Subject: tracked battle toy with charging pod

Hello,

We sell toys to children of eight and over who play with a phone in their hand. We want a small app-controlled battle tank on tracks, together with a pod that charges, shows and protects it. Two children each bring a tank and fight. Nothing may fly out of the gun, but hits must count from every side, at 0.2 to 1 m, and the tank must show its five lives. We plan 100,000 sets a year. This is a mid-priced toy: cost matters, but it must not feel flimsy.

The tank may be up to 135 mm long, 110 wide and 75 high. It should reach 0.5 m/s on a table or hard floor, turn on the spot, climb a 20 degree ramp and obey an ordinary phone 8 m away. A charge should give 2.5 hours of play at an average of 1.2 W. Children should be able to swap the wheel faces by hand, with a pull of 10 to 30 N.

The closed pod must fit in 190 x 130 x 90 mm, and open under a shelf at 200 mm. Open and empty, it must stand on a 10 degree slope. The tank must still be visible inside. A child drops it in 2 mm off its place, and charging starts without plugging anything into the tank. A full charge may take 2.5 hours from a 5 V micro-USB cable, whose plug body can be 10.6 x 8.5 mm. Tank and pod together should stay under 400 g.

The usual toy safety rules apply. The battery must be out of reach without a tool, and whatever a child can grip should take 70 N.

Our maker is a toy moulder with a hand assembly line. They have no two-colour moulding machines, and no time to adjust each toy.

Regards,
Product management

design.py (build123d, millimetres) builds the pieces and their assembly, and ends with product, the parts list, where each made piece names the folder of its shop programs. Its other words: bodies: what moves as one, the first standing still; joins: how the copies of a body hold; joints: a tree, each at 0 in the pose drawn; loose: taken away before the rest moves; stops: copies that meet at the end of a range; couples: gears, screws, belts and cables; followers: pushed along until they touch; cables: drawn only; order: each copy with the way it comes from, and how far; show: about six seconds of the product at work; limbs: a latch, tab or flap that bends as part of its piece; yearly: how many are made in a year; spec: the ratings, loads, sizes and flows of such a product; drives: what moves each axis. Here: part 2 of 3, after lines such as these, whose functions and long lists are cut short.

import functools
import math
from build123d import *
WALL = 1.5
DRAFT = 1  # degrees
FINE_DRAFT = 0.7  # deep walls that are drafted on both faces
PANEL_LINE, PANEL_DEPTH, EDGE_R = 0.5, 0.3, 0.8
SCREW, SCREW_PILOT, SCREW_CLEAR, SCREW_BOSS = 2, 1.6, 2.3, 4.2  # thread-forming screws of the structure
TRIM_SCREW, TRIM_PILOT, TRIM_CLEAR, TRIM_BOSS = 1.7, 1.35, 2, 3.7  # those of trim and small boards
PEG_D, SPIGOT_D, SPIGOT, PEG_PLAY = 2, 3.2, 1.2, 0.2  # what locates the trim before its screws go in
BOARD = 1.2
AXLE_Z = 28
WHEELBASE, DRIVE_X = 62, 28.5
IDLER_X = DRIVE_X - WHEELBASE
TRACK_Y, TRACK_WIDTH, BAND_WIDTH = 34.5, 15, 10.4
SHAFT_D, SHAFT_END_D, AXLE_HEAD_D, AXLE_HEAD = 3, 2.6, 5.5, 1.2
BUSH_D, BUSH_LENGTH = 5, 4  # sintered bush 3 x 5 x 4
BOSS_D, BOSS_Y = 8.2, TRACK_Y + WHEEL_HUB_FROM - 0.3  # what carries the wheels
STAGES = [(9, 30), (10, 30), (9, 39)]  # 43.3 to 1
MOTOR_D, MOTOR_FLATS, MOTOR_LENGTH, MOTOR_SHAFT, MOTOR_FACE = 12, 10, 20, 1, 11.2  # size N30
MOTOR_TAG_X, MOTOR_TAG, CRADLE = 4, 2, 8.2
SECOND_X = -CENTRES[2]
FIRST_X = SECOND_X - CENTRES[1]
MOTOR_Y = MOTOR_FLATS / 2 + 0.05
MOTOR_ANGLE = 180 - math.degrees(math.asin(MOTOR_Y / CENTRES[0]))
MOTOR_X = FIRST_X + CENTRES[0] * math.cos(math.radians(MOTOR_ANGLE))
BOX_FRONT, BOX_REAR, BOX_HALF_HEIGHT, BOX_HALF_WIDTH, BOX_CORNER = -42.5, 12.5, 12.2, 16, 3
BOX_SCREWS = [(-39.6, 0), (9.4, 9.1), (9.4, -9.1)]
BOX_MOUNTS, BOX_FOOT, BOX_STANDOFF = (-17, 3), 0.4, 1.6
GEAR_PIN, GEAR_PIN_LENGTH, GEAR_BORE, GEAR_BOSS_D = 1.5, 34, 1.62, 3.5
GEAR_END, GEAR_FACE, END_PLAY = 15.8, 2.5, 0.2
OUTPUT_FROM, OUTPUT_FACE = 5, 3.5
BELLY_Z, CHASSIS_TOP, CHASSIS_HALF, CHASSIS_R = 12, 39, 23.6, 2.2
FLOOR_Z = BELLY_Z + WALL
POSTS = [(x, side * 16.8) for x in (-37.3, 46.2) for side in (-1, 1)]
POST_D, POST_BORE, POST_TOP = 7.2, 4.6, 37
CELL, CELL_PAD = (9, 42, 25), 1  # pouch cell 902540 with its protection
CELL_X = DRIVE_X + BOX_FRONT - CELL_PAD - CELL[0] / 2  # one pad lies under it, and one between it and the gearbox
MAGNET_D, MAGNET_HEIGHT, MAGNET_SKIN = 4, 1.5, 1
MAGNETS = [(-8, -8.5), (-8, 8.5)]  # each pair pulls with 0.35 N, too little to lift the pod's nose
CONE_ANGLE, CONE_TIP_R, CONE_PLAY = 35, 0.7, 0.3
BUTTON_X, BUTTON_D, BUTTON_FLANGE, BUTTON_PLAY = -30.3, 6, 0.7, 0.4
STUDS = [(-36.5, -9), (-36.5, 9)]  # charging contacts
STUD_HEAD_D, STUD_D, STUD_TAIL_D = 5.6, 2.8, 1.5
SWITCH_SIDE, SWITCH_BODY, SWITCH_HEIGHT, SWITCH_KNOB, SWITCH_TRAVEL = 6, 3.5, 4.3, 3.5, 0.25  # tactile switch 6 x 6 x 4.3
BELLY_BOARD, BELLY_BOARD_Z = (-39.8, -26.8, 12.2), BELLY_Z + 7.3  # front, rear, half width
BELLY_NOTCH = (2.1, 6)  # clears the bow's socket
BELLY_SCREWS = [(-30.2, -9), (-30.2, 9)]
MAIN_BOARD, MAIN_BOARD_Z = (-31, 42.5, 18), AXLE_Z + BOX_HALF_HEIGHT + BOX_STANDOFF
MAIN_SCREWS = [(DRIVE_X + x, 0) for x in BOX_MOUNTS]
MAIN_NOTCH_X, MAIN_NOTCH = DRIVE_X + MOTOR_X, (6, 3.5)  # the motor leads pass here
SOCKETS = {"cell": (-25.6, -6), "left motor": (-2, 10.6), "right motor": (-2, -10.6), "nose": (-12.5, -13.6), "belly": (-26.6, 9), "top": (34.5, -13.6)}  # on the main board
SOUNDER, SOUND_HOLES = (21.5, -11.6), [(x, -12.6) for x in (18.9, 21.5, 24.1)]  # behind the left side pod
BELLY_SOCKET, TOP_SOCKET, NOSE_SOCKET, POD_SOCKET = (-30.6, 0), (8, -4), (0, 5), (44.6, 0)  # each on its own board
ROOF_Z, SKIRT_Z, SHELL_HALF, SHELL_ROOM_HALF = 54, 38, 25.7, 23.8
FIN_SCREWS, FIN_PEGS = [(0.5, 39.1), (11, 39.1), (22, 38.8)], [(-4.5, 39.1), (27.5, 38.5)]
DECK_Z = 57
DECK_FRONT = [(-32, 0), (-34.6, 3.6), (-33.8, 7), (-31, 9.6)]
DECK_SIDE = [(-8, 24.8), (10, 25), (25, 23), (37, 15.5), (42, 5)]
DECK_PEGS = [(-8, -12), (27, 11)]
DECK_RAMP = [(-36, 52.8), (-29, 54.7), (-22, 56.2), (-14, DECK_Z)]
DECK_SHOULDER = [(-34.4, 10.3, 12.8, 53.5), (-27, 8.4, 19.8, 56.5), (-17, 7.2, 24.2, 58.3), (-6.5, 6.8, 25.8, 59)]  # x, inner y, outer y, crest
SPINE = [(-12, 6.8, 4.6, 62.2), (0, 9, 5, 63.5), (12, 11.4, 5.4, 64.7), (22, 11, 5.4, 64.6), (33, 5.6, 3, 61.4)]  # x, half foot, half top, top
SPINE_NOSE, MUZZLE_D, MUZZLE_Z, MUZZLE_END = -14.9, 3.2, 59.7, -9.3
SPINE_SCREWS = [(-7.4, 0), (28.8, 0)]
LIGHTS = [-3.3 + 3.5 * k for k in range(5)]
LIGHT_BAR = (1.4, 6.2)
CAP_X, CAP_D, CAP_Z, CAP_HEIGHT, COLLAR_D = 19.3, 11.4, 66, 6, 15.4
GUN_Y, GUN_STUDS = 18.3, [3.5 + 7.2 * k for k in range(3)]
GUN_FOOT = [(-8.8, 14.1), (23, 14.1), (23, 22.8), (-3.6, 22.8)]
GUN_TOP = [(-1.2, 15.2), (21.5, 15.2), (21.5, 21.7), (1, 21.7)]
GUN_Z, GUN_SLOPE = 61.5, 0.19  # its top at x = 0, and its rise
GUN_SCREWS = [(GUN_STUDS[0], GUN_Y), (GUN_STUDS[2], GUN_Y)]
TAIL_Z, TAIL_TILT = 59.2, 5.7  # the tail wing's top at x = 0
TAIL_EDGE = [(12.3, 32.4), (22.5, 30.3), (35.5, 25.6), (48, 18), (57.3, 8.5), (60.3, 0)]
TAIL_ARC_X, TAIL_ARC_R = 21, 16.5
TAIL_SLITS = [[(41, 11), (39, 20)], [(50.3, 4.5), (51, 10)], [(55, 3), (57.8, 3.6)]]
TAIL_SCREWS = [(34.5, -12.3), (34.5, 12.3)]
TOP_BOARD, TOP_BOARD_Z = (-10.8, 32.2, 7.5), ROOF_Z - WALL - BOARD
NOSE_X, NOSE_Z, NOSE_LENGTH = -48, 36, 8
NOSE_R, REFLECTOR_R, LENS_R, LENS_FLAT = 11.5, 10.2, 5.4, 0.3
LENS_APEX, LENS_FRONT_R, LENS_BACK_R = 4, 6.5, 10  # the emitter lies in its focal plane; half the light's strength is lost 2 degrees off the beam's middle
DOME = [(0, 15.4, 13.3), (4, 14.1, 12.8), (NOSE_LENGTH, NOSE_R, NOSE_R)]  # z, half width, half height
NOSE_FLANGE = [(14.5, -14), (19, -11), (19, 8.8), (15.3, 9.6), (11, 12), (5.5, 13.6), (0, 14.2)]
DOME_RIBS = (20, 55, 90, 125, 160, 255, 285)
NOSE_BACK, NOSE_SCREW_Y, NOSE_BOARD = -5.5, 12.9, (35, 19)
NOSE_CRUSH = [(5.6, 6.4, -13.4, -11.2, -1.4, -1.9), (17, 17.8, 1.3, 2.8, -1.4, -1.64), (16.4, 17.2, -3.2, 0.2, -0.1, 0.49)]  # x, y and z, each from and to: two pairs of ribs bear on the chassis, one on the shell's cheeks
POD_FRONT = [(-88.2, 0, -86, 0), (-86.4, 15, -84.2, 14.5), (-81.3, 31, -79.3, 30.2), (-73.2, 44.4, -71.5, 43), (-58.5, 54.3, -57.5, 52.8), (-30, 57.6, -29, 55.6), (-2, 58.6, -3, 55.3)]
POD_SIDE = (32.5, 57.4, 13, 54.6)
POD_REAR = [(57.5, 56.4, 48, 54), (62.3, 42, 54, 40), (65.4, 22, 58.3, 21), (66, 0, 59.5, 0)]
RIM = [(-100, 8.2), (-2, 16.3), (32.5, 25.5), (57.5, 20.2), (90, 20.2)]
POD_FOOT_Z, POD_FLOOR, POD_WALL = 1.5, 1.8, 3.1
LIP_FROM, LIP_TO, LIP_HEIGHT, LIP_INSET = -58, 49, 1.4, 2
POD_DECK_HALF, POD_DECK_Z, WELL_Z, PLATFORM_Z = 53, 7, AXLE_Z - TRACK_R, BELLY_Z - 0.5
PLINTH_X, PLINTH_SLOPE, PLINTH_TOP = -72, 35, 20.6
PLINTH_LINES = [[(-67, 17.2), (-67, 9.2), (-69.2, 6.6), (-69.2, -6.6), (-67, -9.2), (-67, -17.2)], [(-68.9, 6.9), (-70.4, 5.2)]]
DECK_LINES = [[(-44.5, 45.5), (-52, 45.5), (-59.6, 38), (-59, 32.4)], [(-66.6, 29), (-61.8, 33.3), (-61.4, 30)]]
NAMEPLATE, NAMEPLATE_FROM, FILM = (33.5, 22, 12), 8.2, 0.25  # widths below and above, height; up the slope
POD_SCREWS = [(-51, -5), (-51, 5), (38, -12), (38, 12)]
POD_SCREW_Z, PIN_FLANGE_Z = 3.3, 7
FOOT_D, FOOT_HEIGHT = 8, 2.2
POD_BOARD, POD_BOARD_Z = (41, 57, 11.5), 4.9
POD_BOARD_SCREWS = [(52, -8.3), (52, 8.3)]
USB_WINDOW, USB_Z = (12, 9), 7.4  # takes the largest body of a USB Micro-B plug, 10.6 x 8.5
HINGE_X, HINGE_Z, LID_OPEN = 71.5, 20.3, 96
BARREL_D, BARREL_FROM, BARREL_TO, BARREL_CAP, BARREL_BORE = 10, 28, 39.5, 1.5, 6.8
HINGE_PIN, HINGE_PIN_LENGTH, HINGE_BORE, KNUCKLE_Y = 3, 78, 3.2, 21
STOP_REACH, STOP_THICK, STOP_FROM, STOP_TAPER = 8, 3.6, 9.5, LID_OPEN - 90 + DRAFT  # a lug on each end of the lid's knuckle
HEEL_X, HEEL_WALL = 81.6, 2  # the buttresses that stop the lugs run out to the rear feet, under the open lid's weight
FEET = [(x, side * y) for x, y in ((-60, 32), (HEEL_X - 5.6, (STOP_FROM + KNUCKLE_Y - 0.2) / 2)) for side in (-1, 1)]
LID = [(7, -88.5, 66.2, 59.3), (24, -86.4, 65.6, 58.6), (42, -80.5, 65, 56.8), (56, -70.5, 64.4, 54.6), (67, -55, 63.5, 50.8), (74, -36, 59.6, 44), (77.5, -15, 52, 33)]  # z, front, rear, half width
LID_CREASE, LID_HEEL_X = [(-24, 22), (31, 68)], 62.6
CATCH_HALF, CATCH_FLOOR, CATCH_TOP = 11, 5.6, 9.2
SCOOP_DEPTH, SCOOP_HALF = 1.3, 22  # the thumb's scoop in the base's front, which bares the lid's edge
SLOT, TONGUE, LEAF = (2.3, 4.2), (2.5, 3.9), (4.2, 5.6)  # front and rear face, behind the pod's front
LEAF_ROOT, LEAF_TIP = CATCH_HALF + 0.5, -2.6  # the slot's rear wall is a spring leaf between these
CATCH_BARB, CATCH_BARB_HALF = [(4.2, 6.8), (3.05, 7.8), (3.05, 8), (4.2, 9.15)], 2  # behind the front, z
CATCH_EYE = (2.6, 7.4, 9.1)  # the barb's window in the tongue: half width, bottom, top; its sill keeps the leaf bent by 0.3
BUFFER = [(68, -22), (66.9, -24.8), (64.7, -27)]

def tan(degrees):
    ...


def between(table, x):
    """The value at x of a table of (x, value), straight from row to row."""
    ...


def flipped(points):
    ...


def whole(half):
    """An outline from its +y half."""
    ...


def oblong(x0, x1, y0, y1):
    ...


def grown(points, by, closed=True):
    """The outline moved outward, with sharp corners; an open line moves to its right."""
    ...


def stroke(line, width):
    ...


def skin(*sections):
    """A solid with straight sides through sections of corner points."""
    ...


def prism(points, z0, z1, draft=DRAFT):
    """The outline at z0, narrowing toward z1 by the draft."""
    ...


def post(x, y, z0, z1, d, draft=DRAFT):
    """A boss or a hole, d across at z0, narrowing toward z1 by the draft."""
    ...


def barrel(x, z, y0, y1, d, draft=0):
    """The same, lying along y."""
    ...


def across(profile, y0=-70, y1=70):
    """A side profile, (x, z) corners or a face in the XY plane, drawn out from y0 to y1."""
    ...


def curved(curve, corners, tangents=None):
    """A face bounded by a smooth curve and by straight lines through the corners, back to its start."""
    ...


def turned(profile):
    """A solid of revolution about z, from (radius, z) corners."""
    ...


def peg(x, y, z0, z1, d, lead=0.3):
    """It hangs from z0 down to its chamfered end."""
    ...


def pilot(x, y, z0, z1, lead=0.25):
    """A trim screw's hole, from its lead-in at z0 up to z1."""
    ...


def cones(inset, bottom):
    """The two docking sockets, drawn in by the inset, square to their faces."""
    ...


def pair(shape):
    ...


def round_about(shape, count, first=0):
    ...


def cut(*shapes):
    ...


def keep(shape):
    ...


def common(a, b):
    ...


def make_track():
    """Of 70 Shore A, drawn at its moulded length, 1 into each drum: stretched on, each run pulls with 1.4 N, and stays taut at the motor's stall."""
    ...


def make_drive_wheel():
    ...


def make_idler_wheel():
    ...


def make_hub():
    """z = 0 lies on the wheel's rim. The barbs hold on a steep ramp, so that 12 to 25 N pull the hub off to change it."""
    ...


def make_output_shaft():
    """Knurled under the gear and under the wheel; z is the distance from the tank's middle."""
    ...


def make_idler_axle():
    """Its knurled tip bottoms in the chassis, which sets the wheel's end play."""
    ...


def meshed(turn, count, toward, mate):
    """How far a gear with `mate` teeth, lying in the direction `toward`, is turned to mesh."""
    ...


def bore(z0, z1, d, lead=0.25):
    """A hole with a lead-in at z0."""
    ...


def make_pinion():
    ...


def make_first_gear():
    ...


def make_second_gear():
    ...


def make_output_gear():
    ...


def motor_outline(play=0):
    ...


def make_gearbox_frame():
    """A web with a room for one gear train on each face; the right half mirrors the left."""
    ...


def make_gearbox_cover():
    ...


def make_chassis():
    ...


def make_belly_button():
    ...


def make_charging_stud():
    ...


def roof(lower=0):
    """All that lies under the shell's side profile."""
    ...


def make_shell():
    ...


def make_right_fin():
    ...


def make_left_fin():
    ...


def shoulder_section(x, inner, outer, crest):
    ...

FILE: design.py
def make_upper_deck():
    ceiling = DECK_Z - WALL
    middle = common(across(curved(DECK_RAMP, [(0, DECK_Z), (0, 49), (-36, 49)], [(1, 0.33), (1, 0)])), prism(whole(DECK_FRONT + [(-20, 11), (-2, 11)]), 50.5, 57, 5))
    with BuildPart() as deck:
        add(prism(whole(DECK_SIDE), ROOF_Z - 1, DECK_Z + 1, 12))
        add(pair(Solid.make_loft([shoulder_section(*row) for row in DECK_SHOULDER])))
        add(middle)
        split(bisect_by=Plane.XY.offset(DECK_Z), keep=Keep.BOTTOM)
        cut(roof())
        pads = [post(x, y, 50, 58, SPIGOT_D + 2.6, 0) for x, y in GUN_SCREWS + flipped(GUN_SCREWS) + TAIL_SCREWS]
        cut(prism(whole([(-17, 14), (-6, 22), (10, 22.3), (24.5, 20.4), (35, 14), (39.3, 4.5)]), 52, ceiling, 0).cut(*pads))
        cut(prism(oblong(LIGHTS[0] - 1.2, LIGHTS[-1] + 1.2, -3.7, 3.7), 52, 58, 0), post(CAP_X, 0, 52, 58, CAP_D - 1, 0))
        cut(*[post(x, y, 52, 58, TRIM_BOSS + 0.3, 0) for x, y in SPINE_SCREWS], *[post(x, y, 52, 58, 1.7, 0) for x, y in SOUND_HOLES])
        cut(*[post(x, y, 52, 58, TRIM_CLEAR, 0) for x, y in GUN_SCREWS + flipped(GUN_SCREWS) + TAIL_SCREWS])
        cut(*[post(x, y, DECK_Z - SPIGOT - PEG_PLAY, 58, SPIGOT_D + PEG_PLAY, 0) for x, y in GUN_SCREWS + flipped(GUN_SCREWS) + TAIL_SCREWS])
        add([peg(x, y, ceiling, ROOF_Z - WALL, PEG_D) for x, y in DECK_PEGS])
    return deck.part


def spine_section(x, foot, top, z, bottom=DECK_Z):
    half = [(foot, bottom), (foot - 0.3 * (foot - top), z - 0.36 * (z - DECK_Z)), (top, z - 0.3), (top / 2, z + 0.1)]
    return [(x, y, h) for y, h in half + [(-y, h) for y, h in half[::-1]]]


def light_bar(x, play=0):
    thick, width = LIGHT_BAR
    return oblong(x - thick / 2 - play, x + thick / 2 + play, -width / 2 - play, width / 2 + play)


def make_spine():
    rooms = [(x, foot - 1.7, top - 0.9, z - WALL) for x, foot, top, z in SPINE]
    rooms[0], rooms[-1] = (SPINE_SCREWS[0][0], *rooms[0][1:]), (SPINE[-1][0] - 1.7, *rooms[-1][1:])
    with BuildPart() as spine:
        add(skin(spine_section(SPINE_NOSE, 4.8, 3.6, DECK_Z + 1.1), *[spine_section(*row) for row in SPINE]))
        add(post(CAP_X, 0, CAP_Z, DECK_Z + 2, COLLAR_D, -2))
        cut(common(skin(*[spine_section(*row, DECK_Z - 1) for row in rooms]), prism(oblong(rooms[0][0] + 0.1, rooms[-1][0] - 0.1, -20, 20), DECK_Z - 1, 70)))
        for x, y in SPINE_SCREWS:
            add(post(x, y, TOP_BOARD_Z + BOARD, between([(row[0], row[3]) for row in SPINE], x) - 1, TRIM_BOSS, -DRAFT))
            cut(post(x, y, TOP_BOARD_Z + BOARD, DECK_Z + 2, TRIM_PILOT, 0.5))
        cut(post(CAP_X, 0, CAP_Z, DECK_Z, CAP_D + 0.1, -0.5))
        cut(*[prism(light_bar(x, 0.2), 58, 68, 0) for x in LIGHTS])
        cut(post(0, 0, 0, MUZZLE_END - SPINE_NOSE, MUZZLE_D).moved(Plane((SPINE_NOSE, 0, MUZZLE_Z), z_dir=(1, 0, 0)).location))
    return spine.part


def make_light_guide():
    """Five life lights, whose ends stand out of the spine."""
    top = DECK_Z - WALL
    with BuildPart() as guide:
        add(prism(oblong(LIGHTS[0] - 1.6, LIGHTS[-1] + 1.6, -4.6, 4.6), top - 1.2, top, 0))
        add(pair(prism(oblong(LIGHTS[0] - 1.6, LIGHTS[-1] + 1.6, 3.4, 4.6), top - 1.2, TOP_BOARD_Z + BOARD, 0)))
        for x in LIGHTS:
            crest = between([(row[0], row[3]) for row in SPINE], x) + 0.8
            add(common(prism(light_bar(x, 0.1), top, crest + 1, FINE_DRAFT), Solid.make_cylinder(12, 4, Plane((x - 2, 0, crest - 12), z_dir=(1, 0, 0)))))
    return guide.part


def make_receiver_cap():
    """Solid under its sunk cone, which reflects shots from any side down to the receiver."""
    r, flange = CAP_D / 2, COLLAR_D / 2 - 0.4
    with BuildPart() as cap:
        add(turned([(0, 1.6), (r - 1, CAP_HEIGHT), (r - 0.35, CAP_HEIGHT), (r - 0.1, CAP_HEIGHT - 0.3), (r, 1), (flange - 0.2, 1), (flange, 0.8), (flange, 0), (r, 0), (r, -1.7), (r - 0.3, -2),
                    (r - 1.2, -2), (r - 1.25, 0.2), (0, 0.2)]))
    return cap.part


@functools.cache
def make_right_side_pod():
    top = lambda x: GUN_Z + GUN_SLOPE * x
    with BuildPart() as pod:
        add(skin([(*p, DECK_Z) for p in GUN_FOOT], [(*p, DECK_Z + 0.9) for p in grown(GUN_FOOT, -0.1)], [(x, y, top(x)) for x, y in GUN_TOP]))
        add(skin([(-5.6, 16, 57), (-2.6, 21, 57), (-1, 18, 57)], [(-5.4, 16.1, 59.4), (-2.5, 20.8, 59.2), (-1.1, 18, 61.5)]))  # the shield on its nose
        for x in GUN_STUDS:
            add(turned([(0, -1), (2.75, -1), (2.7, 1.2), (2.4, 1.9), (1.7, 2.2), (1.1, 3.3), (0.5, 3.7), (0, 3.7)]).moved(Pos(x, GUN_Y, top(x))))
        for x0, x1 in ((GUN_STUDS[0] + 2, GUN_STUDS[2] - 2), (-2.2, GUN_STUDS[0] - 2)):
            room = oblong(x0, x1, 16.2, 20.6)
            cut(skin([(*p, DECK_Z) for p in room], [(x, y, top(x) - (WALL if x > 0 else 3.3)) for x, y in grown(room, -0.25)]))
        add([peg(x, y, DECK_Z, DECK_Z - SPIGOT, SPIGOT_D) for x, y in GUN_SCREWS])
        cut(*[pilot(x, y, DECK_Z - SPIGOT, top(x)) for x, y in GUN_SCREWS])
        cut(prism(oblong(GUN_STUDS[2] + 1.8, 21.2, 16.2, 20.6), DECK_Z, top(20) - WALL))
    return pod.part


def make_left_side_pod():
    with BuildPart() as pod:
        add(mirror(make_right_side_pod(), Plane.XZ, mode=Mode.PRIVATE))
    return pod.part


def tail_layer(low, high):
    """What lies between two heights over the tail wing's tilted top."""
    rise = lambda x, h: (x, TAIL_Z + x * tan(TAIL_TILT) + h)
    return across([rise(0, low), rise(70, low), rise(70, high), rise(0, high)])


def make_tail_wing():
    clear = GUN_FOOT[2]
    plan = curved(TAIL_EDGE + flipped(TAIL_EDGE[-2::-1]), [(6, -clear[1] - 0.3), (clear[0] + 0.4, -clear[1] - 0.3), (clear[0] + 0.4, clear[1] + 0.3), (6, clear[1] + 0.3)])
    behind = oblong(clear[0] + 0.6, 70, -40, 40)
    with BuildPart() as wing:
        add(Solid.extrude(Pos(0, 0, 50) * plan, (0, 0, 20)))
        keep(tail_layer(-WALL, 0))
        add(common(common(post(TAIL_ARC_X, 0, 59, 67, 2 * TAIL_ARC_R + 15, 35), tail_layer(-0.7, 1.4)), prism(behind, DECK_Z, 70)))  # the raised rim
        add(common(common(post(TAIL_ARC_X, 0, DECK_Z, 66, 2 * TAIL_ARC_R + 3, -DRAFT), tail_layer(-12, -0.7)), prism(behind, 70, DECK_Z)))  # stands on the deck
        add([common(post(x, y, DECK_Z, 66, SPIGOT_D + 1.4, -DRAFT), tail_layer(-12, -0.7)) for x, y in TAIL_SCREWS])
        add(pair(common(prism([(9.6, 24.4), (14.8, 24.4), (12, 28.2)], 59, 62, 0), tail_layer(-0.7, 0.4))))
        cut(post(TAIL_ARC_X, 0, DECK_Z, 70, 2 * TAIL_ARC_R, -DRAFT))
        cut(*[slit for line in TAIL_SLITS for slit in pair(prism(stroke(line, 1), 60, 70, 0))])
        add([peg(x, y, DECK_Z, DECK_Z - SPIGOT, SPIGOT_D) for x, y in TAIL_SCREWS])
        cut(*[pilot(x, y, DECK_Z - SPIGOT, DECK_Z + 4.2) for x, y in TAIL_SCREWS])
    return wing.part


# Nose optic: x across, y up, z forward


def dome(inset):
    return Solid.make_loft([Wire([Edge.make_ellipse(w - inset, h - inset - 0.01, Plane.XY.offset(z))]) for z, w, h in DOME])


def make_nose_bezel():
    with BuildPart() as bezel:
        add(dome(0))
        add(prism(NOSE_FLANGE + [(-x, y) for x, y in NOSE_FLANGE[-2::-1]], 0, -WALL, 0))
        for angle in DOME_RIBS:
            w, h = DOME[1][1:]
            r = w * h / math.hypot(h * math.cos(math.radians(angle)), w * math.sin(math.radians(angle)))
            add(common(across([(11, 0), (r + 1.15, 0), (r + 1, 4.8), (r, 5.8), (11, 5.8)]), prism(oblong(0, 20, -0.6, 0.6), 0, 8)).rotate(Axis.Z, angle))
        add([post(side * NOSE_SCREW_Y, 0, NOSE_BACK, -1, TRIM_BOSS, -DRAFT) for side in (-1, 1)])
        add([prism(oblong(4 * side, 8 * side, -11.5, -10), -1, -3.5, 0) for side in (-1, 1)])  # rests in the chassis
        add([prism(oblong(x0 * side, x1 * side, y0, y1), z0, z1, 20) for x0, x1, y0, y1, z0, z1 in NOSE_CRUSH for side in (-1, 1)])  # keep the beam from tilting
        cut(turned([(0, -4), (REFLECTOR_R + 0.7, -4), (REFLECTOR_R + 0.6, 5.6), (REFLECTOR_R + 0.1, 5.6), (REFLECTOR_R + 0.1, 9), (0, 9)]))
        cut(*[post(side * NOSE_SCREW_Y, 0, NOSE_BACK, NOSE_BACK + 4.6, TRIM_PILOT, 0) for side in (-1, 1)])
    return bezel.part


def make_reflector():
    r, lens = REFLECTOR_R, LENS_R
    with BuildPart() as reflector:
        add(turned([(r - 1, NOSE_LENGTH), (r, NOSE_LENGTH), (r, 5.55), (r + 0.5, 5.55), (r + 0.5, 4.5), (r - 0.5, 4.5), (r - 0.9, 1.3), (lens + 1.4, 1.3), (lens + 1.3, NOSE_BACK), (lens + 0.2, NOSE_BACK),
                    (lens + 0.1, 2), (lens - 0.6, 2), (lens - 0.6, 3.2), (lens + 0.3, 3.2), (lens + 0.6, 2.6), (r - 2, 2.6)]))
        cut(prism(oblong(r + 0.05, r + 1, -5, 5), 4, 6, 0))  # room for the gate's stub
        add(round_about(common(across([(7, 2), (9, 2), (9.4, 7), (8.4, 7), (7.6, 6)]), prism(oblong(0, 20, -0.6, 0.6), 2, 8)), 8))
    return reflector.part


def make_nose_lens():
    r, aperture = LENS_R, LENS_R - 1.4
    back = 0.8 - LENS_BACK_R + math.sqrt(LENS_BACK_R ** 2 - aperture ** 2)
    with BuildPart() as lens:
        with BuildSketch(Plane.XZ):
            with BuildLine():
                Polyline((r - 0.7, 1.95), (r, 1.95), (r - 0.1, NOSE_BACK), (r - 1.3, NOSE_BACK), (aperture, 0.8))
                RadiusArc((aperture, 0.8), (0, back), LENS_BACK_R)
                Line((0, back), (0, LENS_APEX))
                RadiusArc((0, LENS_APEX), (r - 0.7, 1.95), LENS_FRONT_R)
            make_face()
        revolve(axis=Axis.Z)
        cut(prism(oblong(r - LENS_FLAT, r + 1, -4, 4), NOSE_BACK, 2, 0))  # room for the gate's stub
    return lens.part


# Charging pod


def pod_outline(z, inset=0, upright=False):
    """The base's wall at a height: it leans from its foot out to the rim and on beyond it; if upright, it has the rim's outline at any height."""
    def at(x, y, foot_x, foot_y):
        k = 1 if upright else (z - POD_FOOT_Z) / (between(RIM, x) - POD_FOOT_Z)
        return foot_x + (x - foot_x) * k, foot_y + (y - foot_y) * k

    points = [Vector(*p, z) for p in grown(whole([at(*row) for row in (*POD_FRONT, POD_SIDE, *POD_REAR)]), -inset)]
    side, rear = len(POD_FRONT), len(POD_FRONT) + 2 * len(POD_REAR) - 1
    curves = [Edge.make_spline(points[rear + 2:] + points[:side]), Edge.make_spline(points[side + 1:rear + 1])]
    return Wire(curves + [Edge.make_line(points[k], points[k + 1]) for k in (side - 1, side, rear, rear + 1)])


def pod_body(z0, z1, inset=0):
    return Solid.make_loft([pod_outline(z0, inset), pod_outline(z1, inset)], ruled=True)


def above_rim(rise=0):
    return across([(x, z + rise) for x, z in RIM] + [(RIM[-1][0], 100), (RIM[0][0], 100)], -80, 80)


def behind_front(back, y=0):
    """The pod's front is a parabola about its middle."""
    return POD_FRONT[0][0] + y * y / 125 + back


def catch_plan(outer, inner, end, start=None):
    """A strip behind the pod's front, from y = start (or -end) to end."""
    start = -end if start is None else start
    ys = [start, *(y for y in (-8, -5, 0, 5, 8) if start < y < end), end]
    return [(behind_front(outer, y), y) for y in ys] + [(behind_front(inner, y), y) for y in ys[::-1]]


def knuckle(y0, y1):
    """A hinge barrel; its ends are flat cones, which draw from the mould."""
    r = BARREL_D / 2
    return turned([(0, y0), (2.2, y0), (r, y0 + 0.1), (r, y1 - 0.1), (2.2, y1), (0, y1)]).moved(Pos(HINGE_X, 0, HINGE_Z) * Rot(-90, 0, 0))


def stop_face(z):
    """x of the lid's lug at that height, when the lid is open."""
    root = Vector(0, 0, -STOP_THICK / 2).rotate(Axis.Y, LID_OPEN)
    return HINGE_X + root.X + (HINGE_Z + root.Z - z) * tan(DRAFT)


def heel():
    """A buttress with the lid's stop on top and a rear foot under its end; cored from above, and from below where the wall overhangs it."""
    y0, y1, rim = STOP_FROM, KNUCKLE_Y - 0.2, RIM[-1][1]
    side = [(57, POD_FOOT_Z), (HEEL_X + 1, POD_FOOT_Z), (HEEL_X + 1, 4.2), (stop_face(11.6), 11.6), (stop_face(14.6), 14.6), (66.1, 14.6), (66, rim), (57, rim)]
    plan = lambda x: [(x, y0), (HEEL_X - 2.6, y0), (HEEL_X, y0 + 2.6), (HEEL_X, y1 - 2.6), (HEEL_X - 2.6, y1), (x, y1)]
    block = common(across(side), prism(plan(50), rim + 1, 0, FINE_DRAFT))
    return block.cut(prism(grown(plan(66.3 - HEEL_WALL), -HEEL_WALL), rim + 1, POD_FOOT_Z + POD_FLOOR + 0.4, FINE_DRAFT), prism(oblong(50, 64.6, y0 + HEEL_WALL, y1 - HEEL_WALL), 0, rim + 1, FINE_DRAFT))


def make_pod_base():
    floor, top, under_deck = POD_FOOT_Z + POD_FLOOR, 28, POD_DECK_Z - WALL
    outside, room = pod_body(POD_FOOT_Z, top), pod_body(floor, top + 1, POD_WALL)
    crest = [(LIP_FROM, 0), (LIP_FROM + 2, LIP_HEIGHT), (RIM[1][0], LIP_HEIGHT), (RIM[2][0], LIP_HEIGHT), (LIP_TO - 2, LIP_HEIGHT), (LIP_TO, 0)]
    lip = Solid.extrude(Face(pod_outline(8, LIP_INSET, True), [pod_outline(8, POD_WALL - 0.1, True)]), (0, 0, top))
    lip = common(lip, across([(x, between(RIM, x) + rise) for x, rise in crest + [(x, -0.3) for x, _ in crest[::-1]]]))
    gusset = across([(60, 11), (HINGE_X - 1, HINGE_Z - 4.6), (HINGE_X - 1, RIM[-1][1]), (60, RIM[-1][1])])
    brackets = [rib for y in (BARREL_FROM + 0.6, BARREL_FROM + 5.2) for rib in pair(common(gusset, prism(oblong(55, 80, y, y + 2.8), HINGE_Z, 10)))]
    scoop = curved([(behind_front(-0.2, SCOOP_HALF), -SCOOP_HALF), (behind_front(SCOOP_DEPTH), 0), (behind_front(-0.2, SCOOP_HALF), SCOOP_HALF)], [(-95, SCOOP_HALF + 5), (-95, -SCOOP_HALF - 5)])
    leaning = Vector(-tan(DRAFT), 0, 1)
    barb = across([(behind_front(back), z) for back, z in [(LEAF[0], CATCH_FLOOR), *CATCH_BARB, (LEAF[0] + 0.5, CATCH_BARB[-1][1]), (LEAF[0] + 0.5, CATCH_FLOOR)]], -CATCH_BARB_HALF, CATCH_BARB_HALF)
    with BuildPart() as base:
        add(outside)
        cut(above_rim())
        add(brackets + pair(heel()))
        cut(room.fillet(EDGE_R, room.faces().sort_by(Axis.Z)[0].edges()))
        add(lip)
        add(prism(catch_plan(2.6, LEAF[1], LEAF_ROOT + 2.5), CATCH_TOP, floor - 0.5, -DRAFT) & pod_body(POD_FOOT_Z + 0.5, top, 1))
        cut(prism(catch_plan(*SLOT, LEAF_ROOT), CATCH_FLOOR, 12, -DRAFT), prism(catch_plan(SLOT[1] - 0.5, LEAF[1] + 0.5, LEAF_TIP, LEAF_TIP - 1.2), CATCH_FLOOR, 12, -DRAFT))
        cut(prism(catch_plan(CATCH_BARB[1][0] - 0.15, LEAF[1] + 0.7, LEAF_ROOT, LEAF_TIP - 1.2), CATCH_FLOOR, 0, -DRAFT))  # frees the leaf
        add(barb)
        cut(Solid.extrude(Pos(CATCH_TOP * tan(DRAFT), 0) * scoop, leaning * 12))
        add(pair(knuckle(BARREL_FROM, BARREL_TO)))
        cut(*pair(barrel(HINGE_X, HINGE_Z, BARREL_TO, BARREL_FROM + 3.2, BARREL_BORE, 0.5)), barrel(HINGE_X, HINGE_Z, -50, 50, HINGE_BORE))
        cut(prism(oblong(60, 70, BUFFER[-1][1] - 1.2, BUFFER[0][1] + 1.2), RIM[-1][1] - 0.9, 24, 0))
        # inside and underneath
        add([post(x, y, floor - 0.5, POD_SCREW_Z + WALL, POST_D) for x, y in POD_SCREWS])
        add([post(x, y, floor - 0.5, PLATFORM_Z - MAGNET_SKIN - MAGNET_HEIGHT, 2.6) for x, y in MAGNETS])
        add([prism(oblong(x - 2.1, x - 0.8, y - 1.5, y + 1.5), floor - 0.5, PIN_FLANGE_Z - 0.6, 0) for x, y in STUDS])  # shut the spring pins in
        add([prism(oblong(x - 0.6, x + 0.6, side * 45.2, side * 48.5), floor - 0.5, under_deck, 0) for x in (-45, -15, 15, 42) for side in (-1, 1)] + [prism(oblong(-78, -75, y - 0.6, y + 0.6), floor - 0.5, under_deck, 0) for y in (-15, 15)])
        cut(*[post(x, y, POD_FOOT_Z, POD_SCREW_Z, POST_BORE, 0) for x, y in POD_SCREWS])
        cut(*[post(x, y, POD_FOOT_Z, 8, SCREW_CLEAR, 0) for x, y in POD_SCREWS])
        cut(*[post(x, y, POD_FOOT_Z, FOOT_HEIGHT, FOOT_D + 0.4, 0) for x, y in FEET])
        cut(Solid.make_box(20, *USB_WINDOW).moved(Pos(56, -USB_WINDOW[0] / 2, USB_Z - USB_WINDOW[1] / 2)))
    return base.part


PLINTH_FACE = Plane((PLINTH_X, 0, POD_DECK_Z), x_dir=(0, -1, 0), z_dir=(-tan(PLINTH_SLOPE), 0, 1))  # y runs up the slope


def nameplate_outline(play=0):
    below, above, height = NAMEPLATE
    with BuildSketch(mode=Mode.PRIVATE) as outline:
        Polygon(*grown([(-below / 2 - 0.8, 0), (below / 2 + 0.8, 0), (above / 2, height), (-above / 2, height)], play), align=None)
        fillet(outline.vertices(), 1.2)
    return outline.sketch.face()


def plinth(inset):
    """The name plinth, the platform under the tank's belly and the hump over the socket; with an inset, the room under them."""
    low = POD_DECK_Z - (WALL + 0.5 if inset else 0.7)
    front = lambda z: PLINTH_X + (z - POD_DECK_Z) / tan(PLINTH_SLOPE) + inset / math.sin(math.radians(PLINTH_SLOPE))
    def section(z):
        k = (z - POD_DECK_Z) / (PLINTH_TOP - POD_DECK_Z)
        return [(*p, z) for p in whole([(front(z), 26 - 13 * k - 1.7 * inset), (-43 - 6.3 * k - inset, 19 - 7 * k - 1.2 * inset)])]

    return [skin(section(low), section(PLINTH_TOP - inset)), prism(oblong(-50, 50 - inset, inset - 18.5, 18.5 - inset), low, PLATFORM_Z - inset, 5), prism(oblong(45 + inset, 70, inset - 15, 15 - inset), low, 13.5 - inset, 5)]


def make_pod_deck():
    under = POD_DECK_Z - WALL
    well, well_floor = (oblong(IDLER_X - reach, DRIVE_X + reach, TRACK_Y - half, TRACK_Y + half) for reach, half in ((7.6, 8.8), (3.6, 7.8)))
    over_plinth = Solid.extrude(PLINTH_FACE.offset(-0.4) * Face.make_rect(80, 60), PLINTH_FACE.z_dir * 3)
    with BuildPart() as deck:
        add(prism(oblong(-100, 100, -POD_DECK_HALF, POD_DECK_HALF), under, POD_DECK_Z, 0))
        add(plinth(0) + cones(CONE_PLAY, PLATFORM_Z - 1))
        keep(pod_body(under, 24, POD_WALL + 0.25))
        cut(*plinth(WALL), *cones(CONE_PLAY + WALL, PLATFORM_Z - 2))
        add(pair(prism(grown(well, WALL), under, WELL_Z - WALL, 0)))
        cut(*pair(skin([(*p, WELL_Z) for p in well_floor], [(*p, POD_DECK_Z) for p in well])))
        cut(prism(catch_plan(0, LEAF[1] + 1.4, LEAF_ROOT + 3), 0, 10, 0))
        cut(*[common(prism(stroke(line, 0.8), 0, 20, 0), over_plinth) for line in PLINTH_LINES])
        cut(*[groove for line in DECK_LINES for groove in pair(prism(stroke(line, 0.8), POD_DECK_Z - 0.4, POD_DECK_Z + 0.1, 0))])
        cut(Solid.make_loft([PLINTH_FACE.offset(rise - FILM) * Pos(0, NAMEPLATE_FROM) * nameplate_outline(0.15 + rise).outer_wire() for rise in (0, 0.5)], ruled=True))
        # underneath
        for x, y in POD_SCREWS:
            add(post(x, y, POD_SCREW_Z + WALL, PLATFORM_Z - 1 if x > 0 else PLINTH_TOP - 1, SCREW_BOSS, -DRAFT))
            cut(post(x, y, POD_SCREW_Z + WALL, PLATFORM_Z - 0.7 if x > 0 else 15, SCREW_PILOT, 0.5))
        for x, y in POD_BOARD_SCREWS:
            add(post(x, y, POD_BOARD_Z + BOARD, 12.5, TRIM_BOSS, -DRAFT))
            cut(post(x, y, POD_BOARD_Z + BOARD, 11, TRIM_PILOT, 0.5))
        for x, y in MAGNETS:
            add(post(x, y, PLATFORM_Z - MAGNET_SKIN - MAGNET_HEIGHT - 0.2, PLATFORM_Z - 1, MAGNET_D + 2.4, 0))
            cut(post(x, y, 0, PLATFORM_Z - MAGNET_SKIN, MAGNET_D + 0.15, 0))
        for x, y in STUDS:
            add(post(x, y, PIN_FLANGE_Z, PLATFORM_Z - 1, 4.2, -DRAFT))
            cut(bore(PIN_FLANGE_Z, PLATFORM_Z, 1.98).moved(Pos(x, y)))
    return deck.part


def lid_section(z, front, rear, half, inset=0):
    """The rim's outline, with rounded rear corners, drawn in to a front, a rear and a half width."""
    rim = [row[:2] for row in POD_FRONT] + [(16, 58.1), POD_SIDE[:2], (47, 56.8), (54.5, 55.8), (58.8, 52)] + [row[:2] for row in POD_REAR[1:]]
    x0, x1, widest = rim[0][0], rim[-1][0], POD_FRONT[-1][1]
    points = grown(whole([(front + (x - x0) * (rear - front) / (x1 - x0), y * half / widest) for x, y in rim]), -inset)
    loop = [Vector(p) for p in whole(rim)]
    steps = [(b - a).length for a, b in zip(loop, loop[1:] + loop[:1])]
    return Wire([Edge.make_spline([Vector(*p, z) for p in points], periodic=True, parameters=[sum(steps[:k]) for k in range(len(steps) + 1)])])


def lid_body(wall):
    """The dome's outside, or with a wall the room in it."""
    sections = []
    for k, (z, *plan) in enumerate(LID):
        below, above = LID[max(k - 1, 0)], LID[min(k + 1, len(LID) - 1)]
        lean = math.atan2(below[3] - above[3], above[0] - below[0]) if k < len(LID) - 1 else math.radians(80)
        sections.append(lid_section(z - wall * math.sin(lean) - (wall if k == 0 else 0), *plan, wall * math.cos(lean)))
    return Solid.make_loft(sections)


def lid_scoop(wall):
    """The hollow on each flank, ahead of and above a slanting crease."""
    (x0, z0), (x1, z1) = LID_CREASE
    flank = lambda x, z: 60.6 - 0.145 * z - 0.012 * x - wall
    inner = [(x0 - 30, z0 + 4), (x0, z0 + 4), (x1 - 3, z1 + 1), (x1 - 3, 90), (x0 - 30, 90)]
    outer = [(x0 - 30, z0 - 12), (x0 + 6, z0 - 12), (x1 + 12, z1 - 6), (x1 + 12, 90), (x0 - 30, 90)]
    return pair(skin([(x + wall / 2, flank(x, z), z - wall / 2) for x, z in inner], [(x + wall / 2, flank(x, z) + 8, z - wall / 2) for x, z in outer]))

def make_lid():
    """Drawn shut."""
    eye, eye_bottom, eye_top = CATCH_EYE
    rim = RIM[-1][1]
    tab = prism(whole([(63, 31.6), (66, 31.6), (66.2, BARREL_FROM - 0.5), (68.7, BARREL_FROM - 0.7)]), rim, rim + 2, 0)
    web = common(across([(64, rim), (HINGE_X, rim), (HINGE_X, HINGE_Z + 4.6), (64, HINGE_Z + 7)]), prism(oblong(60, 80, -KNUCKLE_Y + 0.2, KNUCKLE_Y - 0.2), rim, 30))
    trough = [(HINGE_X + x, HINGE_Z + z) for x, z in ((-3.5, -6), (-3.3, 1), (-1.5, 3.2), (1.5, 3.2), (3.3, 1), (3.5, -6))]
    tongue = prism(catch_plan(*TONGUE, CATCH_HALF), CATCH_TOP + 0.5, CATCH_FLOOR + 0.4, 2.5)
    lug = [(HINGE_X + x, HINGE_Z + z) for x, z in ((0, -STOP_THICK / 2), (STOP_REACH, STOP_REACH * tan(STOP_TAPER) - STOP_THICK / 2), (STOP_REACH, STOP_THICK / 2), (0, STOP_THICK / 2))]
    back = prism(oblong(LID_HEEL_X, 70, -KNUCKLE_Y - 20, KNUCKLE_Y + 20), rim - 2, 74, -0.55)  # thickens the rear wall, which bears the stops' moment
    root = prism(catch_plan(-2, TONGUE[1] + 0.05, CATCH_HALF + 0.1), 4, 40, -FINE_DRAFT)
    with BuildPart() as lid:
        add(lid_body(0).cut(*lid_scoop(0)))
        keep(above_rim())
        add([tab, web])
        cut(lid_body(WALL).cut(*lid_scoop(WALL), root, back))
        add(tongue.cut(prism(oblong(-90, -80, -eye, eye), eye_bottom, eye_top, 0)))
        add([knuckle(-KNUCKLE_Y, KNUCKLE_Y), barrel(HINGE_X, HINGE_Z, 0.25 - BARREL_FROM, BARREL_FROM - 0.25, 5.2)])
        add(pair(across(lug, STOP_FROM, KNUCKLE_Y - 0.2)))
        hollow = lambda y0, y1: common(across(trough), prism(oblong(60, 80, y0, y1), 10, 26))
        cut(hollow(0.2 - STOP_FROM, STOP_FROM - 0.2), *pair(hollow(STOP_FROM + 2.4, KNUCKLE_Y - 2.6)))
        cut(barrel(HINGE_X, HINGE_Z, -50, 50, HINGE_BORE))
    return lid.part


def make_hinge_cap():
    """z = 0 lies on the barrel's end; the plug slips in, and is pressed on the pin's knurl."""
    r, plug, hole, floor = BARREL_D / 2, BARREL_BORE / 2 - 0.15, HINGE_PIN / 2 - 0.03, HINGE_PIN_LENGTH / 2 + 0.3 - BARREL_TO
    with BuildPart() as cap:
        add(turned([(0, BARREL_CAP), (r - 0.4, BARREL_CAP), (r, BARREL_CAP - 0.4), (r, 0.2), (r - 0.2, 0), (plug, 0), (plug - 0.04, -4.6), (plug - 0.35, -5), (hole + 0.3, -5), (hole, -4.7),
                    (hole, floor), (0, floor)]))
    return cap.part


def make_nameplate():
    with BuildPart() as plate:
        extrude(nameplate_outline(), FILM, dir=(0, 0, 1))
    return plate.part


def make_lid_buffer():
    with BuildPart() as buffer:
        with BuildSketch():
            with BuildLine() as middle:
                ThreePointArc(*BUFFER)
            SlotArc(middle.edge(), 1.6)
        extrude(amount=1, dir=(0, 0, 1))
    return buffer.part


def make_cell_pad():
    with BuildPart() as pad:
        with BuildSketch():
            RectangleRounded(CELL[0] - 1, CELL[1] - 10, 1)
        extrude(amount=CELL_PAD)
    return pad.part


# Circuit boards, bare


def board(outline, holes, notches=()):
    """holes: (x, y, diameter); notches: (x, y, length, width)."""
    with BuildPart() as part:
        with BuildSketch() as plan:
            Polygon(*outline, align=None)
            for x, y, length, width in notches:
                with Locations((x, y)):
                    Rectangle(length, width, mode=Mode.SUBTRACT)
            fillet(plan.vertices(), 1)
            for x, y, d in holes:
                with Locations((x, y)):
                    Circle(d / 2, mode=Mode.SUBTRACT)
        extrude(amount=BOARD)
    return part.part


def plain_outline(front, rear, half):
    return oblong(front, rear, -half, half)


def make_main_board():
    notches = [(MAIN_NOTCH_X, side * MAIN_BOARD[2], MAIN_NOTCH[0], 2 * MAIN_NOTCH[1]) for side in (-1, 1)]
    return board(plain_outline(*MAIN_BOARD), [(x, y, SCREW + 0.2) for x, y in MAIN_SCREWS], notches)


def make_belly_board():
    holes = [(x, y, TRIM_CLEAR) for x, y in BELLY_SCREWS] + [(x, y, STUD_TAIL_D + 0.2) for x, y in STUDS]
    return board(plain_outline(*BELLY_BOARD), holes, [(BELLY_BOARD[0], 0, 2 * BELLY_NOTCH[0], BELLY_NOTCH[1])])


def make_top_board():
    return board(plain_outline(*TOP_BOARD), [(x, y, TRIM_CLEAR) for x, y in SPINE_SCREWS])


def make_nose_board():
    width, height = NOSE_BOARD
    return board(plain_outline(-width / 2, width / 2, height / 2), [(side * NOSE_SCREW_Y, 0, TRIM_CLEAR) for side in (-1, 1)])


def make_pod_board():
    return board(plain_outline(*POD_BOARD), [(x, y, TRIM_CLEAR) for x, y in POD_BOARD_SCREWS])


# Bought pieces


def make_screw(d, length):
    """Pan head with a cross recess; it forms its own thread."""
    head, high = 0.95 * d, 0.83 * d
    with BuildPart() as screw:
        add(turned([(0, -length), (0.2, -length), (d / 2, 0.8 * d - length), (d / 2, 0), (head, 0), (head, 0.55 * high), (0.68 * head, high), (0, high)]))
        cut(*round_about(across([(-0.55 * d, high), (-0.15 * d, 0.3 * high), (0.15 * d, 0.3 * high), (0.55 * d, high)], -0.12 * d, 0.12 * d), 4)[:2])
    return screw.part


def make_motor():
    """z = 0 is the can's front."""
    with BuildPart() as motor:
        extrude(motor_outline(), MOTOR_LENGTH, dir=(0, 0, -1))
        chamfer(motor.faces().sort_by(Axis.Z)[-1].edges(), 0.3)
        add([post(0, 0, 0, 0.7, 4, 0), post(0, 0, -MOTOR_LENGTH, -MOTOR_LENGTH - 1, 4.6, 0)])
        with Locations((-MOTOR_TAG_X, 0, -MOTOR_LENGTH - MOTOR_TAG / 2), (MOTOR_TAG_X, 0, -MOTOR_LENGTH - MOTOR_TAG / 2)):
            Box(0.3, 1.5, MOTOR_TAG)
        cut(post(0, 0, 1, -MOTOR_LENGTH, MOTOR_SHAFT + 0.04, 0), post(0, 0, -2, 3 - MOTOR_LENGTH, 7.8, 0))
    return motor.part


def make_motor_rotor():
    with BuildPart() as rotor:
        add([post(0, 0, 0.1 - MOTOR_LENGTH, GEAR_END - MOTOR_FACE - 0.3, MOTOR_SHAFT, 0), post(0, 0, -2.1, 3.1 - MOTOR_LENGTH, 7.4, 0)])
    return rotor.part


def rod(d, length, hole=0):
    """A pin, disc or bush with broken edges, from z = 0."""
    with BuildPart() as part:
        Cylinder(d / 2, length, align=(Align.CENTER, Align.CENTER, Align.MIN))
        if hole:
            Cylinder(hole / 2, 3 * length, mode=Mode.SUBTRACT)
        chamfer(part.edges().filter_by(GeomType.CIRCLE), 0.2)
    return part.part


def make_cell():
    with BuildPart() as cell:
        Box(*CELL, align=(Align.CENTER, Align.CENTER, Align.MIN))
        fillet(cell.edges().filter_by(Axis.Y), 1.5)
    return cell.part


def make_switch():
    with BuildPart() as switch:
        Box(SWITCH_SIDE, SWITCH_SIDE, SWITCH_BODY, align=(Align.CENTER, Align.CENTER, Align.MIN))
        with GridLocations(7.5, 4.5, 2, 2):
            Box(1.5, 0.7, 0.3, align=(Align.CENTER, Align.CENTER, Align.MIN))
        cut(post(0, 0, SWITCH_BODY, SWITCH_BODY - 0.8 - SWITCH_TRAVEL, SWITCH_KNOB + 0.1, 0))
    return switch.part


def make_switch_knob():
    with BuildPart() as knob:
        add(post(0, 0, SWITCH_BODY - 0.8, SWITCH_HEIGHT, SWITCH_KNOB, 0))
    return knob.part


def make_spring_pin():
    """Its plunger stands pushed in by 1 of its 1.5; barrel, spring and plunger are one solid"""
    flange = PIN_FLANGE_Z - 0.5
    with BuildPart() as pin:
        add(turned([(0, 4.7), (0.6, 4.7), (0.6, flange), (1.4, flange), (1.4, PIN_FLANGE_Z), (1, PIN_FLANGE_Z), (1, PLATFORM_Z - 0.1), (0.6, PLATFORM_Z - 0.1), (0.6, BELLY_Z - 0.3), (0.3, BELLY_Z), (0, BELLY_Z)]))
    return pin.part


def make_foot():
    with BuildPart() as foot:
        Cone(FOOT_D / 2 - 0.5, FOOT_D / 2, FOOT_HEIGHT, align=(Align.CENTER, Align.CENTER, Align.MIN))
        fillet(foot.edges().group_by(Axis.Z)[0], 0.7)
    return foot.part


# Where the pieces go. The right drive is the left one, turned half a turn about the tank's long axis.
SIDES = [Pos(DRIVE_X, 0, AXLE_Z) * Rot(turn, 0, 0) for turn in (90, -90)]
WHEELS = [side * Pos(x, 0, TRACK_Y) for x in (0, -WHEELBASE) for side in SIDES]
SECOND_TURN = meshed(0, STAGES[2][1], 180, STAGES[2][0])
FIRST_TURN = meshed(SECOND_TURN, STAGES[1][1], 180, STAGES[1][0])
PINION_TURN = meshed(FIRST_TURN, STAGES[0][1], MOTOR_ANGLE, STAGES[0][0])
NOSE = Plane((NOSE_X, 0, NOSE_Z), x_dir=(0, -1, 0), z_dir=(-1, 0, 0)).location
OPEN = Pos(HINGE_X, 0, HINGE_Z) * Rot(0, LID_OPEN, 0) * Pos(-HINGE_X, 0, -HINGE_Z)
UPWARD = Rot(180, 0, 0)

if __name__ == "__main__":
    track, drive_wheel, idler_wheel, hub = make_track(), make_drive_wheel(), make_idler_wheel(), make_hub()
    shaft, axle, cover, stud, hinge_cap = make_output_shaft(), make_idler_axle(), make_gearbox_cover(), make_charging_stud(), make_hinge_cap()
    pinion, first_gear, second_gear, output_gear = make_pinion(), make_first_gear(), make_second_gear(), make_output_gear()
    motor, rotor, spring_pin, foot, cell_pad = make_motor(), make_motor_rotor(), make_spring_pin(), make_foot(), make_cell_pad()
    bush, gear_pin, magnet = rod(BUSH_D, BUSH_LENGTH, SHAFT_D + 0.03), rod(GEAR_PIN, GEAR_PIN_LENGTH), rod(MAGNET_D, MAGNET_HEIGHT)
    screw, short_screw, long_screw = make_screw(SCREW, 6), make_screw(TRIM_SCREW, 5), make_screw(TRIM_SCREW, 8)
    assembly = Compound(children=[
        Location() * make_pod_base(),  # Pod base-1
        Location() * make_pod_deck(),  # Pod deck-1
        PLINTH_FACE.location * Pos(0, NAMEPLATE_FROM, -FILM) * make_nameplate(),  # Nameplate-1
        Pos(0, 0, POD_BOARD_Z) * make_pod_board(),  # Pod board-1
        *[Pos(x, y) * spring_pin for x, y in STUDS],  # Spring pin
        *[Pos(x, y) * foot for x, y in FEET],  # Foot
        OPEN * make_lid(),  # Lid-1
        OPEN * Pos(0, 0, RIM[-1][1] - 1) * make_lid_buffer(),  # Lid buffer-1
        Pos(HINGE_X, HINGE_PIN_LENGTH / 2, HINGE_Z) * Rot(90, 0, 0) * rod(HINGE_PIN, HINGE_PIN_LENGTH),  # Hinge pin-1
        *[Pos(HINGE_X, 0, HINGE_Z) * Rot(turn, 0, 0) * Pos(0, 0, BARREL_TO) * hinge_cap for turn in (90, -90)],  # Hinge cap
        Location() * make_chassis(),  # Chassis-1
        Pos(BUTTON_X, 0) * make_belly_button(),  # Belly button-1
        Pos(0, 0, BELLY_BOARD_Z) * make_belly_board(),  # Belly board-1
        Pos(BUTTON_X, 0, BELLY_BOARD_Z) * Rot(0, 0, 90) * UPWARD * make_switch(),  # Switch-1
        Pos(BUTTON_X, 0, BELLY_BOARD_Z) * UPWARD * make_switch_knob(),  # Switch knob-1
        *[Pos(x, y) * stud for x, y in STUDS],  # Charging stud
        *[Pos(x, y, z) * magnet for z in (BELLY_Z + MAGNET_SKIN, PLATFORM_Z - MAGNET_SKIN - MAGNET_HEIGHT) for x, y in MAGNETS],  # Magnet
        Pos(CELL_X, 0, FLOOR_Z) * cell_pad,  # Cell pad-1
        Pos(CELL_X + CELL[0] / 2, 0, AXLE_Z) * Rot(0, 90, 0) * cell_pad,  # Cell pad-2
        Pos(CELL_X, 0, FLOOR_Z + CELL_PAD) * make_cell(),  # Cell-1
        Pos(0, 0, MAIN_BOARD_Z) * make_main_board(),  # Main board-1
        SIDES[0] * make_gearbox_frame(),  # Gearbox frame-1
        *[side * cover for side in SIDES],  # Gearbox cover
        *[side * Pos(0, 0, z - BUSH_LENGTH) * bush for z in (OUTPUT_FROM - END_PLAY, BOSS_Y) for side in SIDES],  # Bush
        *[SIDES[0] * Pos(x, 0, -GEAR_PIN_LENGTH / 2) * gear_pin for x in (FIRST_X, SECOND_X)],  # Gear pin
        *[side * Pos(MOTOR_X, MOTOR_Y, MOTOR_FACE) * motor for side in SIDES],  # Motor
        *[side * Pos(MOTOR_X, MOTOR_Y, MOTOR_FACE) * rotor for side in SIDES],  # Motor rotor
        *[side * Pos(MOTOR_X, MOTOR_Y) * Rot(0, 0, PINION_TURN) * pinion for side in SIDES],  # Pinion
        *[side * Pos(FIRST_X, 0) * Rot(0, 0, FIRST_TURN) * first_gear for side in SIDES],  # First gear
        *[side * Pos(SECOND_X, 0) * Rot(0, 0, SECOND_TURN) * second_gear for side in SIDES],  # Second gear
        *[side * output_gear for side in SIDES],  # Output gear
        *[side * shaft for side in SIDES],  # Output shaft
        *[side * Pos(-WHEELBASE, 0) * axle for side in SIDES],  # Idler axle
        *[place * drive_wheel for place in WHEELS[:2]],  # Drive wheel
        *[place * idler_wheel for place in WHEELS[2:]],  # Idler wheel
        *[place * Pos(0, 0, TRACK_WIDTH / 2) * hub for place in WHEELS],  # Hub
        *[side * Pos(-WHEELBASE / 2, 0, TRACK_Y) * track for side in SIDES],  # Track
        NOSE * make_nose_bezel(),  # Nose bezel-1
        NOSE * make_reflector(),  # Reflector-1
        NOSE * make_nose_lens(),  # Nose lens-1
        NOSE * Pos(0, 0, NOSE_BACK - BOARD) * make_nose_board(),  # Nose board-1
        Location() * make_shell(),  # Shell-1
        Location() * make_left_fin(),  # Left fin-1
        Location() * make_right_fin(),  # Right fin-1
        Location() * make_upper_deck(),  # Upper deck-1
        Location() * make_left_side_pod(),  # Left side pod-1
        Location() * make_right_side_pod(),  # Right side pod-1
        Location() * make_tail_wing(),  # Tail wing-1
        Location() * make_spine(),  # Spine-1
        Pos(CAP_X, 0, CAP_Z) * make_receiver_cap(),  # Receiver cap-1
        Location() * make_light_guide(),  # Light guide-1
        Pos(0, 0, TOP_BOARD_Z) * make_top_board(),  # Top board-1
        *[side * Pos(x, y, BOX_HALF_WIDTH + WALL) * screw for side in SIDES for x, y in BOX_SCREWS],  # Screw
        *[Pos(x, y, AXLE_Z - BOX_HALF_HEIGHT - BOX_FOOT - WALL) * UPWARD * screw for x, y in MAIN_SCREWS],  # Screw
        *[Pos(x, y, MAIN_BOARD_Z + BOARD) * screw for x, y in MAIN_SCREWS],  # Screw
        *[Pos(x, y, POST_TOP - 2.4) * UPWARD * screw for x, y in POSTS],  # Screw
        *[Pos(x, y, POD_SCREW_Z) * UPWARD * screw for x, y in POD_SCREWS],  # Screw
        *[Pos(x, y, BELLY_BOARD_Z + BOARD) * short_screw for x, y in BELLY_SCREWS],  # Short screw
        *[NOSE * Pos(side * NOSE_SCREW_Y, 0, NOSE_BACK - BOARD) * UPWARD * short_screw for side in (-1, 1)],  # Short screw
        *[Pos(x, y, ROOF_Z - WALL) * UPWARD * short_screw for x, y in flipped(FIN_SCREWS) + FIN_SCREWS],  # Short screw
        *[Pos(x, y, TOP_BOARD_Z) * UPWARD * short_screw for x, y in SPINE_SCREWS],  # Short screw
        *[Pos(x, y, POD_BOARD_Z) * UPWARD * short_screw for x, y in POD_BOARD_SCREWS],  # Short screw
        *[Pos(x, y, ROOF_Z - WALL) * UPWARD * long_screw for x, y in flipped(GUN_SCREWS) + GUN_SCREWS + TAIL_SCREWS],  # Long screw
    ])


def made(name, material, finish, **words):
    return {name: {"folder": name.lower().replace(" ", "_"), "material": material, "finish": finish, **words}}


def copies(name, first, last):
    return [f"{name}-{k}" for k in range(first, last + 1)]


def put(what, way=None, travel=20):
    return {"put": [what] if isinstance(what, str) else what, **({"from": way, "travel": travel} if way else {})}


def group(name, *steps):
    return {"group": name, "steps": list(steps)}


RED, BLACK, MATT, GUNMETAL = "#ee2730 plastic", "#1f1f20 plastic", "#323233 plastic", "#58585b paint"
ABOVE, BELOW, AHEAD, BEHIND, LEFT, RIGHT = [0, 0, 1], [0, 0, -1], [-1, 0, 0], [1, 0, 0], [0, -1, 0], [0, 1, 0]
DRIVES = [(1, "left", LEFT), (2, "right", RIGHT)]
SOCKET_HEIGHT = 2.9  # where the leads end; an upright socket with its plug stands 6.3 high
LEAF_BEND = LEAF_ROOT - 2.5  # a bent leaf's tip swings about a point ahead of its root
PLUG_Z = MAIN_BOARD_Z + BOARD + SOCKET_HEIGHT
MOTOR = "brushed DC motor N30, 12 x 10 x 20, 3.7 V, 16000 rpm, 1 A at stall, with a knurled shaft and 100 nF across its tags"
SWITCH = "tactile switch 6 x 6 x 4.3, surface mount, 1.6 N"


def axis_point(side, x, y, z):
    return list((SIDES[side - 1] * Pos(x, y, z)).position)


def train_steps(k, name, out):
    return [
        group(f"{name} motor", put([f"Motor-{k}", f"Motor rotor-{k}"]), put(f"Pinion-{k}", out, 6)), put(f"@{name} motor", out, 32),
        group(f"{name} output", put(f"Output shaft-{k}"), put(f"Output gear-{k}", [-v for v in out], 16)), put(f"@{name} output", out),
        put(f"Second gear-{k}", out), put(f"First gear-{k}", out),
    ]


def cover_steps(k, name, out):
    return [group(f"{name} cover", put(f"Gearbox cover-{k}"), put(f"Bush-{k + 2}", out, 6)), put(f"@{name} cover", out, 34), put(copies("Screw", 3 * k - 2, 3 * k), out, 10)]


def wheel_steps(k, name, out):
    return [
        put(f"Drive wheel-{k}", out), group(f"{name} idler", put(f"Idler wheel-{k}"), put(f"Idler axle-{k}", out)), put(f"@{name} idler", out),
        {"put": [f"Track-{k}"], "in_place": "opened"},  # the endless band is stretched over the teeth
        put([f"Hub-{k}", f"Hub-{k + 2}"], out, 14),
    ]


def cable(body, d, colour, *way):
    return {"d": d, "finish": f"{colour} plastic", "through": [[body, list(at), list(heading)] for at, heading in way]}


def motor_lead(name, tag, colour):
    """The left motor's tags lie high on the right, the right motor's low on the left; tag is -1 or 1."""
    (x, y), height = SOCKETS[name], MOTOR_LENGTH - MOTOR_FACE + MOTOR_TAG * 0.75
    side, lane = math.copysign(1, y), MAIN_NOTCH_X + tag * 0.8
    start = ((MAIN_NOTCH_X + tag * MOTOR_TAG_X, side * height, AXLE_Z + side * (MOTOR_Y + 0.7)), (0, 0, side))
    over = [((lane, 13.4, 39.3), (0, 0.7, 1)), ((lane, 15.9, 44), ABOVE)]
    under = [((lane, -12.6, 16.9), (0, -0.7, -1)), ((lane, -16.6, 14.7), LEFT), ((lane, -19.6, 18), ABOVE), ((lane, -18.6, 39), ABOVE), ((lane, -17.2, 44.5), (0, 0.3, 1))]
    return cable("hull", 0.7, colour, start, *(over if side > 0 else under), ((x + tag / 2, side * 13.2, PLUG_Z + 2.8), (0, -side, 0)), ((x + tag / 2, y, PLUG_Z), BELOW))


def cell_lead(k, colour):
    x, y = SOCKETS["cell"][0] - 4.5, SOCKETS["cell"][1] + 2 * k
    return cable("hull", 1, colour, ((CELL_X - CELL[0] / 2, y, 37), AHEAD), ((-33, y, 37), AHEAD), ((-37.3, y, 41.3), ABOVE), ((-33, y, PLUG_Z - 0.3), BEHIND), ((x, y, PLUG_Z - 0.3), BEHIND))


def nose_lead(k, colour):
    x, y = SOCKETS["nose"]
    return cable("hull", 0.6, colour, ((NOSE_X - NOSE_BACK + BOARD + SOCKET_HEIGHT, k, NOSE_Z + NOSE_SOCKET[1]), BEHIND), ((-34, 1.5 + k, 44.3), (1, 0, 1.4)), ((-27, 1.8 + k, 47.6), BEHIND),
                 ((x + k, -8, PLUG_Z + 3), LEFT), ((x + k, y, PLUG_Z), BELOW))


def belly_lead(k, colour):
    """Pin 1 to pin 1. Its two sockets face opposite ways, so it makes half a twist on its way up."""
    x, y = SOCKETS["belly"]
    return cable("hull", 0.6, colour, ((BELLY_SOCKET[0], -k, BELLY_BOARD_Z + BOARD + SOCKET_HEIGHT), ABOVE), ((1.2 * k - 32, y / 2, 32), (0, 0.7, 1)), ((-33, y + k, 41), ABOVE),
                 ((-30, y + k, PLUG_Z + 3), BEHIND), ((x, y + k, PLUG_Z), BELOW))


def top_lead(k, colour):
    """Its loop lets the shell lift 40."""
    (x, y), flat = SOCKETS["top"], 0.55 * k
    return cable("hull", 0.5, colour, ((TOP_SOCKET[0] + k, TOP_SOCKET[1] - 2.6, TOP_BOARD_Z - SOCKET_HEIGHT / 2), LEFT), ((12.6, flat - 12.4, 49.4), BEHIND), ((17 - flat, -7.6, 48.6), RIGHT), ((18 - flat, 5, 47.6), RIGHT),
                 ((26, 13 + flat, 47.6), BEHIND), ((x + flat, 4, 48), LEFT), ((x + k, y + 3, PLUG_Z + 3), LEFT), ((x + k, y, PLUG_Z), BELOW))


def pod_lead(stud, colour):
    x, y = stud
    return cable("pod", 0.8, colour, ((POD_SOCKET[0] - 2.6, math.copysign(0.5, y), POD_BOARD_Z + BOARD + SOCKET_HEIGHT / 2), AHEAD), ((10, y / 8, 5.4), AHEAD), ((x + 0.6, y, 5.4), AHEAD))


TURNING = {body: pieces for k, name, _ in DRIVES for body, pieces in {
    f"{name} drive wheel": [f"Output shaft-{k}", f"Output gear-{k}", f"Drive wheel-{k}", f"Hub-{k}"],
    f"{name} idler": [f"Idler wheel-{k}", f"Hub-{k + 2}"],
    f"{name} second gear": [f"Second gear-{k}"],
    f"{name} first gear": [f"First gear-{k}"],
    f"{name} rotor": [f"Motor rotor-{k}", f"Pinion-{k}"],
}.items()}
POD = ["Pod base-1", "Pod deck-1", "Nameplate-1", "Pod board-1", "Hinge pin-1", *copies("Hinge cap", 1, 2), *copies("Spring pin", 1, 2), *copies("Foot", 1, 4), *copies("Magnet", 3, 4),
       *copies("Screw", 15, 18), *copies("Short screw", 13, 14)]
